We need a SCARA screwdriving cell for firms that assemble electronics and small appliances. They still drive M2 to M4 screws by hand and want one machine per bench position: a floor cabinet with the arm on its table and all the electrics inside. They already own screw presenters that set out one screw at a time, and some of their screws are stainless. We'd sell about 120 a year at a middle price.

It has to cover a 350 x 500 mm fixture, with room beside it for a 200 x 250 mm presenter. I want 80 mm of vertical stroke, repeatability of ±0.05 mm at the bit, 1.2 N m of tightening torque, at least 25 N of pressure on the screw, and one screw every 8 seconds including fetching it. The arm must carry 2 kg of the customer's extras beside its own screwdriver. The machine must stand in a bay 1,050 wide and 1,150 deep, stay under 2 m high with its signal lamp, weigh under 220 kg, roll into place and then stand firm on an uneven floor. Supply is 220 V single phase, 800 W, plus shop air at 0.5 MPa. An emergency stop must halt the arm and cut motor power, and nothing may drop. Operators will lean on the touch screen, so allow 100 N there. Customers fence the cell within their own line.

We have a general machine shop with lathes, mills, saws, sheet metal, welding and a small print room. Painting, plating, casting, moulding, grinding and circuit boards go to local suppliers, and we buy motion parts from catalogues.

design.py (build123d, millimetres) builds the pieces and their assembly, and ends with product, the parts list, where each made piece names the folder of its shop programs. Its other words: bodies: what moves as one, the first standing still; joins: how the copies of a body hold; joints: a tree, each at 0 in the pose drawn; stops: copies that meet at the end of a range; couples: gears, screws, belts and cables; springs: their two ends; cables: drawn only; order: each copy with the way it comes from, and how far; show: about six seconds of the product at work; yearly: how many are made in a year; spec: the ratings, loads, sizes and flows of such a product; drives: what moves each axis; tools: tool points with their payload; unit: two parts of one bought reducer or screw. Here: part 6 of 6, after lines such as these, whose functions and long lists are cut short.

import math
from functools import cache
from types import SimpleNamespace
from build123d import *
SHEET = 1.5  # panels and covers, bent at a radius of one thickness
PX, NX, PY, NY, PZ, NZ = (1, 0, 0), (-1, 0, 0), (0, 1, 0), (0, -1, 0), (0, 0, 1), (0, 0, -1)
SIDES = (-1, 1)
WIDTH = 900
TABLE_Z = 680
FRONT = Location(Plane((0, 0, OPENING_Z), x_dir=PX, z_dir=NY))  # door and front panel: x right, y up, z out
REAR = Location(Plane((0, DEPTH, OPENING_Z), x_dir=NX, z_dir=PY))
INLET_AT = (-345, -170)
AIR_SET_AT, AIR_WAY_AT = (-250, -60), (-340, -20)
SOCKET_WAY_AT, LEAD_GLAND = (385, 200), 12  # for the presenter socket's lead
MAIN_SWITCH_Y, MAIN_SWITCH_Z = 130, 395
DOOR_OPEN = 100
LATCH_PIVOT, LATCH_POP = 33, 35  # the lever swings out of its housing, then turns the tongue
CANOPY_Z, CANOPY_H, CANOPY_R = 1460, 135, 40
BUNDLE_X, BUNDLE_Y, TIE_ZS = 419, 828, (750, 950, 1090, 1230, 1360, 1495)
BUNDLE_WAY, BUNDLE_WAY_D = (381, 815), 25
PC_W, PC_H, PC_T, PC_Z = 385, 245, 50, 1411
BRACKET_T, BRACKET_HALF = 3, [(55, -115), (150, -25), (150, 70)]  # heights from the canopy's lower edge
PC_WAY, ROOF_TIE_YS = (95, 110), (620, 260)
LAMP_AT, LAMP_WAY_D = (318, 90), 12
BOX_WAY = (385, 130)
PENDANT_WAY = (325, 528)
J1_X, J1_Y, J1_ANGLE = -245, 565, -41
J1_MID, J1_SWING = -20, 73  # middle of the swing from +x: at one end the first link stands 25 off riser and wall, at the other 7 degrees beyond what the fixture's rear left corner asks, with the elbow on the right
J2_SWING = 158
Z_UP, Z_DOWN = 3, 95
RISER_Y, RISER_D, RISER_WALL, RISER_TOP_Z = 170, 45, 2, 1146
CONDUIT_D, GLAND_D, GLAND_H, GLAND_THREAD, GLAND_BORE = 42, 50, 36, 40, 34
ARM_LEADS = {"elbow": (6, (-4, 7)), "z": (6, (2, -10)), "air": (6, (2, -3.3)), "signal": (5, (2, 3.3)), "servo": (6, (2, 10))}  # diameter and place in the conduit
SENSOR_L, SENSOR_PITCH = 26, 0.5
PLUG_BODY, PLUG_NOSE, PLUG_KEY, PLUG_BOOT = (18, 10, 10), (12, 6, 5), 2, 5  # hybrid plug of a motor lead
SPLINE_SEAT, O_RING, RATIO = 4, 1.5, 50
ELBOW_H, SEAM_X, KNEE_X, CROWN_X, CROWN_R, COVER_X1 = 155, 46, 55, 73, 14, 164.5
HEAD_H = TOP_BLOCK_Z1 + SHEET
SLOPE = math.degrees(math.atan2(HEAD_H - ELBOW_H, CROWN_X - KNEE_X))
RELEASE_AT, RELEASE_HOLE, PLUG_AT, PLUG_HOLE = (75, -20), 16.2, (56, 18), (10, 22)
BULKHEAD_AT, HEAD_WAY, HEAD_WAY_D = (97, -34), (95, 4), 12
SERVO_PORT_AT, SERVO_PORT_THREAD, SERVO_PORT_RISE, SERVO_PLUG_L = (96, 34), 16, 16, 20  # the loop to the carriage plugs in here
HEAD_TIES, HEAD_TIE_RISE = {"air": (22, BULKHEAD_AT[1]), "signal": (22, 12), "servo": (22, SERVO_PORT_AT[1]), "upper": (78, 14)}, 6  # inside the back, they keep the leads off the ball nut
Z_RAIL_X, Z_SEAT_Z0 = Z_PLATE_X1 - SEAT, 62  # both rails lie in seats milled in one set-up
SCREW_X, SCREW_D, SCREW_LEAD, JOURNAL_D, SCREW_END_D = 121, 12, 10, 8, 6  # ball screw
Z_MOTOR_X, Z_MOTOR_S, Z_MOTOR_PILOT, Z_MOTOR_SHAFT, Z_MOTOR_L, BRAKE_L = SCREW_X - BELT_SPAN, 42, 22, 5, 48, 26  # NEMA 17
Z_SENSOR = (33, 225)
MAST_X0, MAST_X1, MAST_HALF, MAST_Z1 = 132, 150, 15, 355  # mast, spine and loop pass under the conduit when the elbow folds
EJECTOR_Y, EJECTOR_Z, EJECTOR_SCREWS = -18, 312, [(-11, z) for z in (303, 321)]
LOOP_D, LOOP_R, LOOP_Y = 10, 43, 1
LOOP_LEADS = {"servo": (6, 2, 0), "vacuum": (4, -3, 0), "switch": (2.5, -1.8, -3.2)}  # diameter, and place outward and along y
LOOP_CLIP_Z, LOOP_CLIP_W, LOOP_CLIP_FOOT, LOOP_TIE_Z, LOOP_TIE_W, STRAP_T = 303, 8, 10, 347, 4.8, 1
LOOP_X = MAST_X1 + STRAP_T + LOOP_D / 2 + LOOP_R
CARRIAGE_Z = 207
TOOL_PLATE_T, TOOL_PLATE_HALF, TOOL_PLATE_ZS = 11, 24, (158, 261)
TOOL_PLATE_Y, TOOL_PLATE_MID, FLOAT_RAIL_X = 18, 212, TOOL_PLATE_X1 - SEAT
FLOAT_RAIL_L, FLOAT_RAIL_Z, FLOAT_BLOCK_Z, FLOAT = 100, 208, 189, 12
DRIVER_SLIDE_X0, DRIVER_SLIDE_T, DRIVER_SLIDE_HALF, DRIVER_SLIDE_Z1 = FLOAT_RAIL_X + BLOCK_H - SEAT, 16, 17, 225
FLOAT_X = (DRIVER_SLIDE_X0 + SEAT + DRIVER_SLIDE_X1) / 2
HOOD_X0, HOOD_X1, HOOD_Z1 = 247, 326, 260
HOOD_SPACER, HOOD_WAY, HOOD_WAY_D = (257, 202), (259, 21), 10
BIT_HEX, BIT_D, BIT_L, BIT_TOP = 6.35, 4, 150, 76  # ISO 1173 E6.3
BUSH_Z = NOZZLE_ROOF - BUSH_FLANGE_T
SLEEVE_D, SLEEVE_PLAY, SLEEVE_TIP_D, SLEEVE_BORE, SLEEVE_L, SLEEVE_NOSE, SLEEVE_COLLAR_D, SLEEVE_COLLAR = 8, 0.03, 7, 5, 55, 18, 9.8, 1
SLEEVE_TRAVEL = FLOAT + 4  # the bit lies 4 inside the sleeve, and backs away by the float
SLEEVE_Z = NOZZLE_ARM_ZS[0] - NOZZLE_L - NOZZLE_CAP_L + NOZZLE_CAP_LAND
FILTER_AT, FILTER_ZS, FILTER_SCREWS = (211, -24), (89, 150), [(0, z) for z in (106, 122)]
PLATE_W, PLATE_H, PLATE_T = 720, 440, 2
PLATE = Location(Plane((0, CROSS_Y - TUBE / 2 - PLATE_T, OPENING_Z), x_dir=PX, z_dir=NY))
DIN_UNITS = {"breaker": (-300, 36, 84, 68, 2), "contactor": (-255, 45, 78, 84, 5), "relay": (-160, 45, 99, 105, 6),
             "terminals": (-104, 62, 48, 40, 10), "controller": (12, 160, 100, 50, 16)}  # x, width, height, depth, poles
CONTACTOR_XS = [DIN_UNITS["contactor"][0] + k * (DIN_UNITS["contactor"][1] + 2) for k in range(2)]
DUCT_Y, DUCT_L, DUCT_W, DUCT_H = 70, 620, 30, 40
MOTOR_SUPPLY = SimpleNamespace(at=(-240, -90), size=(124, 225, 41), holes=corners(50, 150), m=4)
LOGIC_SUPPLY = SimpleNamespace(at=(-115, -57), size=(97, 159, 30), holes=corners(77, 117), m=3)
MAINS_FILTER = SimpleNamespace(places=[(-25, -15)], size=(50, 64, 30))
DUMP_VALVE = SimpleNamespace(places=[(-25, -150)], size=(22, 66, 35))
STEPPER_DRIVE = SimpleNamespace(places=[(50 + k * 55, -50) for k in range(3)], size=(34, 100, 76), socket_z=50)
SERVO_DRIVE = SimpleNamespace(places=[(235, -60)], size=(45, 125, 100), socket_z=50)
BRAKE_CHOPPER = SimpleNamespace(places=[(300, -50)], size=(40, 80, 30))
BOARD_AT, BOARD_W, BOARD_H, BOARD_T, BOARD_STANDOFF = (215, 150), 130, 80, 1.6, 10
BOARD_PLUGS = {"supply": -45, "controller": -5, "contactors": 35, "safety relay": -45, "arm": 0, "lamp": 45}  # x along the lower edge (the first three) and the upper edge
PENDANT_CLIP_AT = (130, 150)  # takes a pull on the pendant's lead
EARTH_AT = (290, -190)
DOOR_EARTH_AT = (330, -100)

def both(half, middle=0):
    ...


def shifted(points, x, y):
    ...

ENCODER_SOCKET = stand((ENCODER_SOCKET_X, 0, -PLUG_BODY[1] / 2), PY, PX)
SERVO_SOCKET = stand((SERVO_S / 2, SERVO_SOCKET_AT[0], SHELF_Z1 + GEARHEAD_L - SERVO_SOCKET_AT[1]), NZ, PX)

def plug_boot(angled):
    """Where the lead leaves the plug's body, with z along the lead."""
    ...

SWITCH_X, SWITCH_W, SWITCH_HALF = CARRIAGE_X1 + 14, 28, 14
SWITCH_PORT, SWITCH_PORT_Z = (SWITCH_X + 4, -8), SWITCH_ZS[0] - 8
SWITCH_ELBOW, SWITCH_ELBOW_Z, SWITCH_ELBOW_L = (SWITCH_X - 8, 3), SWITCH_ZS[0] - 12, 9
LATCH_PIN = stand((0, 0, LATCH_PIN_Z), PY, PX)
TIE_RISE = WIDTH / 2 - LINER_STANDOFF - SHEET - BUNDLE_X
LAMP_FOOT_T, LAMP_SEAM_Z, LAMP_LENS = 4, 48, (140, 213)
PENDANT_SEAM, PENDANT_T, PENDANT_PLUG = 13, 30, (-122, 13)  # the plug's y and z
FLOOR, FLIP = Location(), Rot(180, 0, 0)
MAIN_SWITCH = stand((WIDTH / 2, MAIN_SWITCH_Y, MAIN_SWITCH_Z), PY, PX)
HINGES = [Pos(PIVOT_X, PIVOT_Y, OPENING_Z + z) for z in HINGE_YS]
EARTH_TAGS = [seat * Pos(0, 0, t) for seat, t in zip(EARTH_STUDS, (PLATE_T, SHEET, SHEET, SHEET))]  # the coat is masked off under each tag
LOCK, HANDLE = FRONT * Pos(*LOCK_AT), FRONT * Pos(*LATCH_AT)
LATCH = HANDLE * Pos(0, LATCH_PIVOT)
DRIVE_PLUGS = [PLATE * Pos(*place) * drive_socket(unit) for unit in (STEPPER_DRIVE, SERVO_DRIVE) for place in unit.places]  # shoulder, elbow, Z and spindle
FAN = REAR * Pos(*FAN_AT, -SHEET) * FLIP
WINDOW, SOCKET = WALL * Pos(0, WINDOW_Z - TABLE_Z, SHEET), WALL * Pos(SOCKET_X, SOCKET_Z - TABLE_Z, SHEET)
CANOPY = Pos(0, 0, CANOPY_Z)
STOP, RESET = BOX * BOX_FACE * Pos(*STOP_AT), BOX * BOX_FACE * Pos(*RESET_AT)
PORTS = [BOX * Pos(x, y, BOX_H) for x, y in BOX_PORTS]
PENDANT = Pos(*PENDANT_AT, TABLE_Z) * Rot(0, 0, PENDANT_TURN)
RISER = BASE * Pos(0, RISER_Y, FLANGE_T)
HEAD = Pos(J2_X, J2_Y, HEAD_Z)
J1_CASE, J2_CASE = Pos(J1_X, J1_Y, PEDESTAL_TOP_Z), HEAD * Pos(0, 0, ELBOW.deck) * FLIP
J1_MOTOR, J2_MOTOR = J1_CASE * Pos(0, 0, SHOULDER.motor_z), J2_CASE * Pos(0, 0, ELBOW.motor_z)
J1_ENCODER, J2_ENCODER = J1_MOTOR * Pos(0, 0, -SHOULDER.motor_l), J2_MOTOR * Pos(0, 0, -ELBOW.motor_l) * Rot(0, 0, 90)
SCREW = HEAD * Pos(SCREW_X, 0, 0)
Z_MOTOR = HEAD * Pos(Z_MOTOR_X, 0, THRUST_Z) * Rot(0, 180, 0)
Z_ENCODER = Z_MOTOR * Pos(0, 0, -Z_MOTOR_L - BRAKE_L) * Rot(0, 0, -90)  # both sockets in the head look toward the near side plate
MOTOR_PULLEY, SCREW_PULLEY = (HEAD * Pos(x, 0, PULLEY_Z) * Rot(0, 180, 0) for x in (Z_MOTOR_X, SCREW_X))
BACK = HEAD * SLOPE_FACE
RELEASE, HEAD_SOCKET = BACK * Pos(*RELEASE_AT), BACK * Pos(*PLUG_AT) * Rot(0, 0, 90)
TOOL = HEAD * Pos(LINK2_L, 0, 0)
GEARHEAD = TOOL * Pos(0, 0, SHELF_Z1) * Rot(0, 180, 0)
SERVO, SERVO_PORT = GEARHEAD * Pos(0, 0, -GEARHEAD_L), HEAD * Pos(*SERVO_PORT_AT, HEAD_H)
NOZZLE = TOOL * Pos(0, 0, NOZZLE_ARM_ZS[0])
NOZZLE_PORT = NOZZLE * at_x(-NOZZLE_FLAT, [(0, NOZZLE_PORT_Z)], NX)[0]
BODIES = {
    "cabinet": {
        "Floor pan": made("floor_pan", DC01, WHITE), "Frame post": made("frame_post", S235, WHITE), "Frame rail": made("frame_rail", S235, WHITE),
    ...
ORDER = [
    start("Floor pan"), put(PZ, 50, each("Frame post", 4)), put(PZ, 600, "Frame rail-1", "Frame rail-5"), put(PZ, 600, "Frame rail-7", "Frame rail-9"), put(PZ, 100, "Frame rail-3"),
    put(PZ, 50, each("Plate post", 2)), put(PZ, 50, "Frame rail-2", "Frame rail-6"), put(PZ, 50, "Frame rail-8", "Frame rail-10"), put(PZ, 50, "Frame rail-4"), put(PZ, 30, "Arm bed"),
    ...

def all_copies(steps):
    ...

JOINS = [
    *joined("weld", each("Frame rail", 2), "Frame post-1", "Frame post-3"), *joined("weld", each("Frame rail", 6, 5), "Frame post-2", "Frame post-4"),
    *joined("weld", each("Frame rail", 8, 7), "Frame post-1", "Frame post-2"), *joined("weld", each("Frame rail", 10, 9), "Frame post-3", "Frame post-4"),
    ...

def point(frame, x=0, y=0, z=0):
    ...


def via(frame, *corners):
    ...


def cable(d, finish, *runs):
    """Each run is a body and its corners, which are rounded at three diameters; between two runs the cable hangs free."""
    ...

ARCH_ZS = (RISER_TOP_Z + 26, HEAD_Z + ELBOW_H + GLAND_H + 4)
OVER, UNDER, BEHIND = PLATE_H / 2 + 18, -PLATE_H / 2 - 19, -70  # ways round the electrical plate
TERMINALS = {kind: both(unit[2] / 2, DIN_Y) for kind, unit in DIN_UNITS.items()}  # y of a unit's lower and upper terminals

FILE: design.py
TERMINALS |= {kind: both(unit.size[1] / 2, (unit.places[0] if hasattr(unit, "places") else unit.at)[1]) for kind, unit in
              {"48 V": MOTOR_SUPPLY, "24 V": LOGIC_SUPPLY, "filter": MAINS_FILTER, "valve": DUMP_VALVE, "stepper": STEPPER_DRIVE, "servo": SERVO_DRIVE, "chopper": BRAKE_CHOPPER}.items()}
TERMINALS["board"] = both(BOARD_H / 2 - 2, BOARD_AT[1])
BOARD_LEVEL, PLUG_X = BOARD_STANDOFF + 4, {plug: BOARD_AT[0] + x for plug, x in BOARD_PLUGS.items()}
BREAKER_X, RELAY_X, TERMINALS_X, CONTROLLER_X = (DIN_UNITS[kind][0] for kind in ("breaker", "relay", "terminals", "controller"))
CORD, GREY, RED, BLUE, EARTH, ORANGE, AIR = "black rubber", "grey plastic", "red plastic", "blue plastic", "#9bbf2e plastic", "#ec7a24 plastic", "#dfe5e8 plastic"


def ducted(d, finish, first, x0, second, x1, z):
    """From one unit's terminal through the duct to another's."""
    y0, y1 = (min(TERMINALS[kind], key=lambda y: abs(y - DUCT_Y)) for kind in (first, second))
    return cable(d, finish, via(PLATE, (x0, y0, z), (x0, DUCT_Y, z), (x1, DUCT_Y, z), (x1, y1, z)))


def over(kind, x, z):
    return via(PLATE, (x, TERMINALS[kind][1], z), (x, OVER, z), (x, OVER, BEHIND))


def under(kind, x, z):
    return via(PLATE, (x, TERMINALS[kind][0], z), (x, UNDER, z), (x, UNDER, BEHIND))


def from_drive(k):
    """From a drive's plug, under the electrical plate."""
    x, y, z = point(PLATE.inverse() * DRIVE_PLUGS[k] * plug_boot(False), z=PLUG_BOOT)
    return via(PLATE, (x, y, z), (x, UNDER, z), (x, UNDER, BEHIND))


def into_plug(socket, *reaches):
    """The last straight of a lead, into the angled plug on that socket."""
    return via(socket * plug_boot(True), *[(0, 0, PLUG_BOOT + reach) for reach in (*reaches, 0)])


def rise(start, place, z, offset=(0, 0)):
    """Level to below a hole, then up through it."""
    (x, y), = shifted([place], *offset)
    return start + [[x, y, start[-1][2]]] * (len(start) > 1) + [[x, y, z]]


def arm_lead(name, finish, start, corners):
    """Down through the gland's insert, and on above the motors."""
    d, offset = ARM_LEADS[name]
    return arch(d, finish, start, offset, via(HEAD, (*offset, LEVEL)) + corners)


def arch(d, finish, start, offset, corners):
    """Up the riser, over the conduit's arch and down into the elbow cover."""
    foot, head = Vector(point(RISER, *offset)[:2]), Vector(point(HEAD, *offset)[:2])
    way, fall = (head - foot).normalized(), ARCH_ZS[0] - ARCH_ZS[1]
    r = ((head - foot).length - fall) / 2
    crown = foot + way * r + Vector(0, 0, ARCH_ZS[0] + r + way.dot(Vector(offset)) / 2)
    return cable(d, finish, ("cabinet", rise(start, (J1_X, J1_Y + RISER_Y), ARCH_ZS[0], offset)), ("first link", [crown - way, crown + way]), ("second link", [[head.X, head.Y, ARCH_ZS[1]]] + corners))


def bundle_lead(start, offset, *corners):
    """Up the right upright and forward under the roof."""
    (x, y), level = shifted([(BUNDLE_X, BUNDLE_Y)], *offset)[0], CANOPY_Z + CANOPY_H - SHEET - TIE_RISE + offset[1]
    climb = [[x, y, TIE_ZS[0] - 14], [x, y, level], [LAMP_AT[0] + offset[0], ROOF_TIE_YS[0] + 80, level], [LAMP_AT[0] + offset[0], ROOF_TIE_YS[1] - 60, level]]
    return cable(5, CORD, rise(start, BUNDLE_WAY, TABLE_Z + 14, offset), climb, via(CANOPY, *corners))


def pc_lead(start, offset, x0, x1):
    """Hangs in a loop from behind the PC up into its underside."""
    (x, y), = shifted([PC_WAY], *offset)
    low, plug = PC_Z - PC_H / 2 - CANOPY_Z, -BRACKET_T - 17
    return bundle_lead(start, offset, (x, y, CANOPY_H - 40), (x, y, -60), (x0, 14, low + 40), (x0, 8, low - 27), (x1, plug, low - 27), (x1, plug, low))


def box_lead(d, start, offset, frame, depth):
    end = via(frame, (0, 0, -depth - 14), (0, 0, -depth))
    return cable(d, GREY, rise(start, BOX_WAY, TABLE_Z + 14, offset), end)


def up_the_back(tie, y=0, out=0):
    """From the level of the elbow cover's leads round the knee, and through that tie."""
    (along, middle), depth = HEAD_TIES[tie], SHEET + HEAD_TIE_RISE + out
    knee = (LEVEL - ELBOW_H + depth * math.cos(math.radians(SLOPE))) / math.sin(math.radians(SLOPE))
    return via(BACK, (knee, middle + y, -depth), (along + 11, middle + y, -depth))


def terminal(y, side):
    """The last straight into the lower (-1) or upper (1) side of the head's terminal block."""
    return via(BACK, *[(PLUG_AT[0] + side * reach, y, -12) for reach in (9, 4.5)])


def upper_lead(y, out, *corners):
    """From the head's terminal block up through the upper tie."""
    (along, middle), depth = HEAD_TIES["upper"], SHEET + HEAD_TIE_RISE + out
    return terminal(middle + 2 * y + out, 1)[::-1] + via(BACK, (along - 4, middle + y, -depth), (along + 11, middle + y, -depth)) + via(HEAD, *corners)


def loop_lead(name, finish, start, turn_z, corners, *more):
    """Turns up into the mast's clip, rolls over in a half circle with leg enough for the whole stroke, and comes down through the spine's tie."""
    d, out, y = LOOP_LEADS[name]
    r, y, spring = LOOP_R + out, LOOP_Y + y, LOOP_CLIP_Z + (LOOP_CLIP_W + Z_DOWN) / 2
    over_mast = [start + via(HEAD, (LOOP_X - r, y, turn_z), (LOOP_X - r, y, spring)), via(HEAD, *[(LOOP_X + s, y, spring + r) for s in SIDES]), via(HEAD, *[(LOOP_X + r, y, spring - s) for s in SIDES])]
    tied = via(HEAD, (LOOP_X + r, y, LOOP_TIE_Z + LOOP_TIE_W / 2), (LOOP_X + r, y, LOOP_TIE_Z - 5 * d / 6 - 8), *corners)
    return cable(d, finish, *[("second link", run) for run in over_mast], ("carriage", tied), *more)


def earth_lead(seat, reach):
    """From a tag on the rear panel or cover, up along the sheet and then forward."""
    x, y, z = point(seat, z=0.5)
    return [[x, y - 1.5, z + 5], [x, y - 1.5, z + 35], [x, y - reach, z + 35]]


def jumper(pole, reach, drop):
    return cable(2, CORD, ("second link", via(HEAD_SOCKET, (pole, 0, 12), (pole, 0, reach), (pole - 22, drop, reach), (pole - 22, drop, 22), (pole - 4, 0, 22), (pole - 4, 0, 12))))


LEVEL = ELBOW_H - 12  # the leads cross from the elbow cover into the head above the motors
J1_LEAD, J2_LEAD, Z_LEAD = (into_plug(frame * ENCODER_SOCKET, reach) for frame, reach in ((J1_ENCODER, 22), (J2_ENCODER, 27), (Z_ENCODER, 14)))
INLET_BACK = point(REAR, *INLET_AT, -30)
CLIPPED = [(PENDANT_CLIP_AT[0], y, z) for y, z in ((OVER, 30), (OVER, -PLATE_T - 10), (100, -PLATE_T - 10), (100, -80))]
TO_PENDANT = via(PLATE, (60, TERMINALS["controller"][1], 30), (60, OVER, 30), *CLIPPED)

# Supply rails
#   220 V AC, 10 A: fused inlet, main switch, breaker, filter, then the logic supply and, through two contactors in series, the motor supply, whose soft start charges the drives.
#     Earth goes to its own stud on the welded cabinet, and from a second one to plate, door and rear cover.
#   48 V, 12.5 A: motor supply, fused terminals, then three stepper drives (4, 3 and 2 A), the servo drive (2.8 A, 9 A peak) and the chopper, which burns off what braking feeds back.
#   24 V, 6.5 A: logic supply, fused terminals, then safety relay, controller, I/O board, PC, fan and dump valve, which lets the air out only when the cell is switched off.
# Loads and inputs
#   Shoulder, elbow and Z motors with their encoders: a stepper drive each, one hybrid lead each, plugged at both ends. The absolute encoders of shoulder and elbow keep count without power.
#   Spindle and encoder: servo drive, one hybrid lead to the socket on the head, and a short plugged one for the loop that flexes.
#   Ejector and lamp: low-side outputs of the I/O board; the ejector by the signal lead and the head's terminal block. A stop leaves the ejector as it is, so that a held screw stays.
#   Z home sensor and vacuum switch: I/O board inputs, by the signal lead. The board passes each input on as 20 V, 4 mA into a sinking input of the controller.
#   Stop button (two channels) and reset: safety relay, stop category 1. Its instant contact takes the run signal from the controller, as a broken wire would, and the drives brake the arm
#     within 0.3 s; after 0.5 s its delayed contacts drop both contactors, whatever the controller does. Both mirror contacts lie in the reset loop, so a welded pole bars the reset.
#   Z brake, 24 V 0.21 A: the coil's current runs from the board's fused 24 V through a pole of each contactor, a blocking diode and the signal lead, and returns through a low-side output.
#     Either contactor alone closes the brake, as the motors lose power. A board input reads the coil's voltage; the controller checks it against its command at every reset and in every cycle.
#   Brake release: hold to run. Its two contacts lay the coil straight on the head's 24 V and 0 V, which a stop leaves on, so the slide is lifted by hand with all drives dead.
#   Screw presenter: its socket carries 24 V and the ready and feed signals, by its own lead to the controller.
CABLES = [
    cable(7, CORD, [INLET_BACK, [INLET_BACK[0], 800, INLET_BACK[2]], [380, 700, 300], [380, 300, 380], [360, MAIN_SWITCH_Y, 380], point(MAIN_SWITCH, 0, -8, -50)]),
    cable(7, CORD, via(MAIN_SWITCH, (0, 8, -50), (0, 8, -90)), via(PLATE, (340, OVER, 130), (BREAKER_X, OVER, 130), (BREAKER_X, OVER, 30), (BREAKER_X, TERMINALS["breaker"][1], 30))),
    cable(3, EARTH, via(REAR, (INLET_AT[0], INLET_AT[1] - 15, -30), (INLET_AT[0], INLET_AT[1] - 15, -60)), earth_lead(EARTH_TAGS[1], 60)[::-1]),
    cable(3, EARTH, earth_lead(EARTH_TAGS[2], 250), earth_lead(EARTH_TAGS[3], 250)[::-1]),  # long enough to set the cover down
    cable(3, EARTH, earth_lead(EARTH_TAGS[2], 60), via(PLATE, (EARTH_AT[0], UNDER, BEHIND), (EARTH_AT[0], UNDER, 2), (EARTH_AT[0], EARTH_AT[1] - 5, 2))),

    cable(3, EARTH, ("cabinet", via(PLATE, (EARTH_AT[0], EARTH_AT[1] + 5, 2), (EARTH_AT[0], -150, 2), (340, -150, 330))),
          ("door", via(FRONT, (DOOR_EARTH_AT[0], -160, -40), (DOOR_EARTH_AT[0], -160, -3.5), (DOOR_EARTH_AT[0], DOOR_EARTH_AT[1] - 5, -3.5)))),
    ducted(4, CORD, "breaker", BREAKER_X, "filter", -40, 12), ducted(4, CORD, "filter", -20, "contactor", CONTACTOR_XS[1] + 8, 17), ducted(4, CORD, "filter", -10, "24 V", -150, 22),
    ducted(4, CORD, "contactor", CONTACTOR_XS[1] - 2, "contactor", CONTACTOR_XS[0] + 8, 28), ducted(4, CORD, "contactor", CONTACTOR_XS[0] - 2, "48 V", -290, 17),
    ducted(4, RED, "48 V", -230, "terminals", TERMINALS_X - 26, 27), ducted(4, BLUE, "24 V", -130, "terminals", TERMINALS_X + 14, 12),
    *[ducted(4, RED, "terminals", TERMINALS_X - 16, kind, x, z) for kind, x, z in (("stepper", 40, 10), ("stepper", 100, 15), ("stepper", 150, 20), ("servo", 220, 25), ("chopper", 300, 20))],
    ducted(3, BLUE, "terminals", TERMINALS_X + 4, "relay", RELAY_X + 10, 18), ducted(3, BLUE, "terminals", TERMINALS_X + 24, "controller", CONTROLLER_X - 70, 20),
    ducted(3, BLUE, "terminals", TERMINALS_X - 6, "board", PLUG_X["supply"], BOARD_LEVEL),
    *[ducted(4, GREY, "controller", x0, kind, x1, z) for x0, kind, x1, z in ((0, "stepper", 60, 30), (10, "stepper", 110, 34), (20, "stepper", 170, 30), (30, "servo", 250, 34))],
    ducted(4, GREY, "controller", 70, "board", PLUG_X["controller"], BOARD_LEVEL), *[ducted(3, BLUE, "relay", RELAY_X - 10 - 10 * k, "contactor", x + 16, 34) for k, x in enumerate(CONTACTOR_XS[::-1])],
    cable(3, BLUE, via(PLATE, (RELAY_X + 15, TERMINALS["relay"][1], BOARD_LEVEL), *[(x, OVER - 20, BOARD_LEVEL) for x in (RELAY_X + 15, PLUG_X["safety relay"])], (PLUG_X["safety relay"], TERMINALS["board"][1], BOARD_LEVEL))),
    ducted(3, BLUE, "board", PLUG_X["contactors"] - 2, "contactor", CONTACTOR_XS[0] - 16, BOARD_LEVEL), ducted(3, BLUE, "contactor", CONTACTOR_XS[0] - 10, "contactor", CONTACTOR_XS[1] - 16, 22),
    ducted(3, BLUE, "contactor", CONTACTOR_XS[1] - 10, "board", PLUG_X["contactors"] + 2, BOARD_LEVEL),
    cable(6, CORD, via(SOCKET, (0, 0, -14), (0, 0, -46)), via(REAR, (*SOCKET_WAY_AT, 44.5), (*SOCKET_WAY_AT, -100)), over("controller", CONTROLLER_X - 70, 20)[::-1]),
    cable(4, GREY, via(PLATE, (TERMINALS_X - 6, TERMINALS["terminals"][0], 28), (TERMINALS_X - 6, DUCT_Y, 28), (-60, DUCT_Y, 28), (-60, -70, 28), (-25, -95, 25), (-25, TERMINALS["valve"][1], 25))),
    cable(4, GREY, over("terminals", TERMINALS_X - 22, 20), via(FAN, (0, -90, 70), (0, -90, 12), (0, -60, 12))),
    cable(7, CORD, rise(from_drive(0), J1_LEAD[0][:2], J1_LEAD[0][2]), J1_LEAD[1:]),
    box_lead(6, over("relay", RELAY_X, 30), (-4, -3), STOP, 47), box_lead(4, over("relay", RELAY_X + 8, 50), (-4, 4), RESET, 30),
    *[box_lead(4, over("controller", 20 * k - 40, 20), offset, port, 16) for k, (offset, port) in enumerate(zip(((2, -5), (5, 0), (2, 5)), PORTS))],
    cable(6, ORANGE, rise(TO_PENDANT, PENDANT_WAY, TABLE_Z + 24), via(FLOOR, (400, 500, 706), (415, 290, 712), (340, 190, 700), (290, 72, 684)),
          via(PENDANT, (8, PENDANT_PLUG[0] - 34, 6), (0, PENDANT_PLUG[0] - 8, PENDANT_PLUG[1]), (0, *PENDANT_PLUG))),
    pc_lead(over("terminals", TERMINALS_X + 18, 20), (-3, -2), 52, 20), pc_lead(over("controller", 40, 20), (3, -2), 64, 100),
    bundle_lead(over("board", PLUG_X["lamp"], BOARD_LEVEL), (0, 3.2), (LAMP_AT[0], LAMP_AT[1] + 50, CANOPY_H - 45), (*LAMP_AT, CANOPY_H - 45), (*LAMP_AT, CANOPY_H + 100)),
    arm_lead("elbow", CORD, from_drive(1), via(HEAD, (-41, ARM_LEADS["elbow"][1][1], LEVEL)) + J2_LEAD),
    arm_lead("z", CORD, from_drive(2), via(HEAD, (27, -20, LEVEL)) + Z_LEAD),
    arm_lead("servo", CORD, from_drive(3), via(HEAD, (30, 14, LEVEL)) + up_the_back("servo") + via(SERVO_PORT, (0, 0, -35), (0, 0, -12))),
    loop_lead("servo", CORD, via(SERVO_PORT, *[(x, 0, SERVO_PORT_RISE) for x in (SERVO_PLUG_L, LOOP_X - LOOP_R - LOOP_LEADS["servo"][1] - SERVO_PORT_AT[0])]), 286, [(250, 8, 314)],
              ("driver", via(HEAD, (*HOOD_WAY, HOOD_Z1 + 15), (*HOOD_WAY, HOOD_Z1 - 8)) + into_plug(SERVO * SERVO_SOCKET, 5))),
    arm_lead("signal", GREY, over("board", PLUG_X["arm"], BOARD_LEVEL), via(HEAD, (30, 3.3, LEVEL)) + up_the_back("signal", -1) + terminal(HEAD_TIES["signal"][1] - 1, -1)),
    cable(2, CORD, ("second link", via(Z_MOTOR, *[(0, Z_MOTOR_S / 2 + reach, -Z_MOTOR_L - 17) for reach in (0, 8)]) + via(HEAD, (Z_MOTOR_X, 27, 138)) + via(BACK, (6, 14.5, -7.5))
                    + up_the_back("signal", 2.5)[1:] + terminal(16, -1))),
    cable(2.5, CORD, ("second link", upper_lead(2, 0, (84, 41, 242), (108, 41, 234), (116, *Z_SENSOR), (Z_RAIL_X + 2 - SENSOR_L, *Z_SENSOR)))),
    *[cable(2, CORD, ("second link", via(HEAD_SOCKET, (-9, -s * 2, -16), (-9, -s * 2, -24)) + via(RELEASE, (s * 3, 0, -24), (s * 3, 0, -16)))) for s in SIDES],
    cable(2.5, CORD, ("second link", upper_lead(-1.2, -1.4, (95, 2.5, 248), (95, 2.5, 276), (116, -4, 284), (116, -4, 300), (93, -8, 324), (80, -10, 308), (100, -14, 287), (126, -19, 296), (148, -24, 279),
                                                (164, -24, 279), (164, -24, EJECTOR_Z - 15)))),
    loop_lead("switch", CORD, upper_lead(-1.2, 1.4, (95, 5.5, 245), (95, 5.5, 272), (112, 2, 270), (128, -19, 286), (146, -18.5, 273), (158, -17, 272)), 275, [(SWITCH_X + SWITCH_W / 2, -2.2, 337)]),
    jumper(7, 40, 5), jumper(-1, 36, -6),
    cable(6, BLUE, via(REAR, (AIR_SET_AT[0] - 20, AIR_SET_AT[1] - 26, 30), (AIR_WAY_AT[0], AIR_SET_AT[1] - 26, 30), (*AIR_WAY_AT, 30), (*AIR_WAY_AT, -60)), under("valve", -30, 20)[::-1]),
    arm_lead("air", BLUE, under("valve", -20, 20), via(HEAD, (34, -8, LEVEL)) + up_the_back("air") + via(HEAD, (*BULKHEAD_AT, HEAD_H - 35), (*BULKHEAD_AT, HEAD_H - 12))),
    cable(6, CORD, ("second link", via(HEAD, (*BULKHEAD_AT, HEAD_H + 14), (*BULKHEAD_AT, 304), (MAST_X0, EJECTOR_Y - 6, 304), (MAST_X1 + 8, EJECTOR_Y - 6, 304)))),
    loop_lead("vacuum", AIR, via(HEAD, (176, EJECTOR_Y, EJECTOR_Z - 15), (176, EJECTOR_Y, 283)), 283,
              [(236, 24, 319), (SWITCH_ELBOW[0], 26, 306), (SWITCH_ELBOW[0], 26, SWITCH_ELBOW_Z), (SWITCH_ELBOW[0], SWITCH_ELBOW[1] + SWITCH_ELBOW_L, SWITCH_ELBOW_Z)]),
    cable(4, AIR, ("carriage", via(HEAD, (*SWITCH_PORT, SWITCH_PORT_Z), (*SWITCH_PORT, 275), (217, -30, 262), (FILTER_AT[0], -28, 230), (FILTER_AT[0], -28, FILTER_ZS[1] + 10.3), (*FILTER_AT, FILTER_ZS[1] + 3.8), (*FILTER_AT, FILTER_ZS[1])))),
    cable(4, AIR, ("carriage", via(HEAD, (*FILTER_AT, FILTER_ZS[0]), (*FILTER_AT, 82), (196, -16, 38), (198, -14, 8), (216, -6, -9), (245, 0, -9)) + [point(NOZZLE_PORT, z=6)])),
    arch(CONDUIT_D, "#141414 plastic", [[J1_X, J1_Y + RISER_Y, RISER_TOP_Z + 8]], (0, 0), via(HEAD, (0, 0, ELBOW_H + GLAND_H - 12))),
]


def joint(name, kind, on, moves, frame, axis=PZ, **more):
    return {"name": name, "type": kind, "on": on, "moves": moves, "at": point(frame), "axis": list(axis), **more}


product = {
    "name": "SCARA screwdriving workcell",
    "yearly": 120,
    "pieces": {name: entry for pieces in BODIES.values() for name, entry in pieces.items()},
    "bodies": {body: [copy for copy in all_copies(ORDER) if copy.rpartition("-")[0] in pieces] for body, pieces in BODIES.items()},
    "joins": JOINS,
    "joints": [
        joint("shoulder", "hinge", "cabinet", "first link", J1_CASE, range=[J1_MID - J1_SWING - J1_ANGLE, J1_MID + J1_SWING - J1_ANGLE]),
        joint("shoulder rotor", "hinge", "cabinet", "shoulder rotor", J1_MOTOR),
        joint("elbow", "hinge", "first link", "second link", J2_CASE, range=[J1_ANGLE - J2_SWING, J1_ANGLE + J2_SWING]),
        joint("elbow rotor", "hinge", "second link", "elbow rotor", J2_MOTOR),
        joint("z", "slide", "second link", "carriage", SCREW * Pos(0, 0, CARRIAGE_Z), range=[-Z_DOWN, Z_UP]),
        joint("z screw", "hinge", "second link", "z screw", SCREW_PULLEY),
        joint("z rotor", "hinge", "second link", "z rotor", MOTOR_PULLEY),
        joint("float", "slide", "carriage", "driver", HEAD * Pos(FLOAT_RAIL_X, 0, FLOAT_BLOCK_Z), range=[0, FLOAT]),
        joint("spindle", "hinge", "driver", "spindle", GEARHEAD),
        joint("sleeve", "slide", "carriage", "sleeve", TOOL * Pos(0, 0, SLEEVE_Z), range=[0, SLEEVE_TRAVEL]),
        joint("fan", "hinge", "cabinet", "fan", FAN, PY),
        joint("door", "hinge", "cabinet", "door", HINGES[0], range=[0, DOOR_OPEN], after={"lock": -90, "lever": LATCH_POP, "latch": 90}, holds_by="hand"),
        joint("lock", "hinge", "door", "lock", LOCK, NY, range=[-90, 0], holds_by=["Lock plug-1", "Lock barrel-1"]),
        joint("latch", "hinge", "door", "latch", LATCH, NY, range=[0, 90], after={"lever": LATCH_POP}, holds_by=["Handle spindle-1", "Handle housing-1"]),
        joint("lever", "hinge", "latch", "lever", LATCH * LATCH_PIN, NX, range=[0, LATCH_POP], holds_by=["Handle lever-1", "Handle housing-1"]),
    ],
    "stops": [  # the three driven axes end by the controller; their buffers touch 1 degree, half a degree and 3 to 7 mm further on
        {"joint": "float", "at": 0, "between": ["Float pin-1", "Spring seat-1"]}, {"joint": "float", "at": FLOAT, "between": ["Float stop-1", "Spring seat-1"]},
        {"joint": "sleeve", "at": 0, "between": ["Suction sleeve-1", "Nozzle cap-1"]}, {"joint": "sleeve", "at": SLEEVE_TRAVEL, "between": ["Suction sleeve-1", "Bit bush-1"]},
        {"joint": "door", "at": 0, "between": ["Door-1", "Door strike-1"]}, {"joint": "door", "at": DOOR_OPEN, "between": ["Door-1", "Front panel-1"]},
    ],
    "couples": [
        {"follows": "shoulder rotor", "drive": "shoulder", "ratio": -RATIO, "between": ["Shoulder wave generator-1", "Shoulder flexspline-1"], "unit": True},
        {"follows": "elbow rotor", "drive": "elbow", "ratio": RATIO, "between": ["Elbow wave generator-1", "Elbow flexspline-1"], "unit": True},
        {"follows": "z screw", "drive": "z", "ratio": -360 / SCREW_LEAD, "between": ["Ball screw-1", "Ball nut-1"], "unit": True},
        {"follows": "z rotor", "drive": "z screw", "between": ["Motor pulley-1", "Screw pulley-1"], "belt": "Timing belt-1"},
    ],
    "springs": [
        {"copy": "Float spring-1", "from": ["driver", point(HEAD, FLOAT_X, 0, DRIVER_SLIDE_Z1)], "to": ["carriage", point(HEAD, FLOAT_X, 0, TOOL_PLATE_ZS[1])]},
        {"copy": "Sleeve spring-1", "from": ["sleeve", point(TOOL, z=SLEEVE_Z + SLEEVE_COLLAR)], "to": ["carriage", point(NOZZLE, z=BUSH_Z)]},
    ],
    "drives": [  # peak is what each stepper still gives at full speed on 48 V, 1.1, 0.65 and 0.3 N m, after the losses of its gearing
        {"joint": "shoulder", "by": ["Shoulder motor-1", "Shoulder motor shaft-1"], "rated": 25, "peak": 38, "speed": 120},
        {"joint": "elbow", "by": ["Elbow motor-1", "Elbow motor shaft-1"], "rated": 16, "peak": 22, "speed": 150},
        {"joint": "z", "by": ["Z motor-1", "Z motor shaft-1"], "rated": 110, "peak": 160, "speed": 200, "brake": True},
        {"joint": "spindle", "by": ["Gearhead-1", "Spindle shaft-1"], "rated": 1.4, "peak": 4, "speed": 6000},
    ],
    "tools": [{"on": "Nozzle body-1", "at": point(TOOL, z=BIT_TOP - BIT_L), "payload_kg": 2}],  # beside the 3.3 kg of carriage and screwdriver
    "cables": CABLES,
    "order": ORDER,
    "show": [
        {"light": True, "move": {"shoulder": 38, "elbow": -62}, "seconds": 0.8},
        {"move": {"z": -70, "sleeve": 2}, "seconds": 0.6},
        {"move": {"z": 0, "sleeve": 0}, "seconds": 0.6},
        {"move": {"shoulder": -32, "elbow": -118}, "seconds": 1.3},
        {"move": {"z": -75}, "seconds": 0.6},
        {"move": {"z": -92, "sleeve": 9, "float": 6, "spindle": -16 * 360}, "seconds": 1.1, "steady": True},  # M3 x 8
        {"move": {"z": 0, "sleeve": 0, "float": 0}, "seconds": 0.7},
        {"move": {"shoulder": 0, "elbow": 0}, "seconds": 1.4},
    ],
    "spec": {
        "size": [WIDTH, None, CANOPY_Z + CANOPY_H + LAMP_LENS[1]],
        "grams": 190000,
        "volts": 220,
        "watts": 800,
        "flows": [{"of": "air", "bar": 0.8, "in": point(TOOL, z=SLEEVE_Z - SLEEVE_L + 1, x=SLEEVE_BORE / 2), "out": point(NOZZLE_PORT, z=4), "bore": 0.4}],  # suction, from the screw's head to the fitting
    },
}
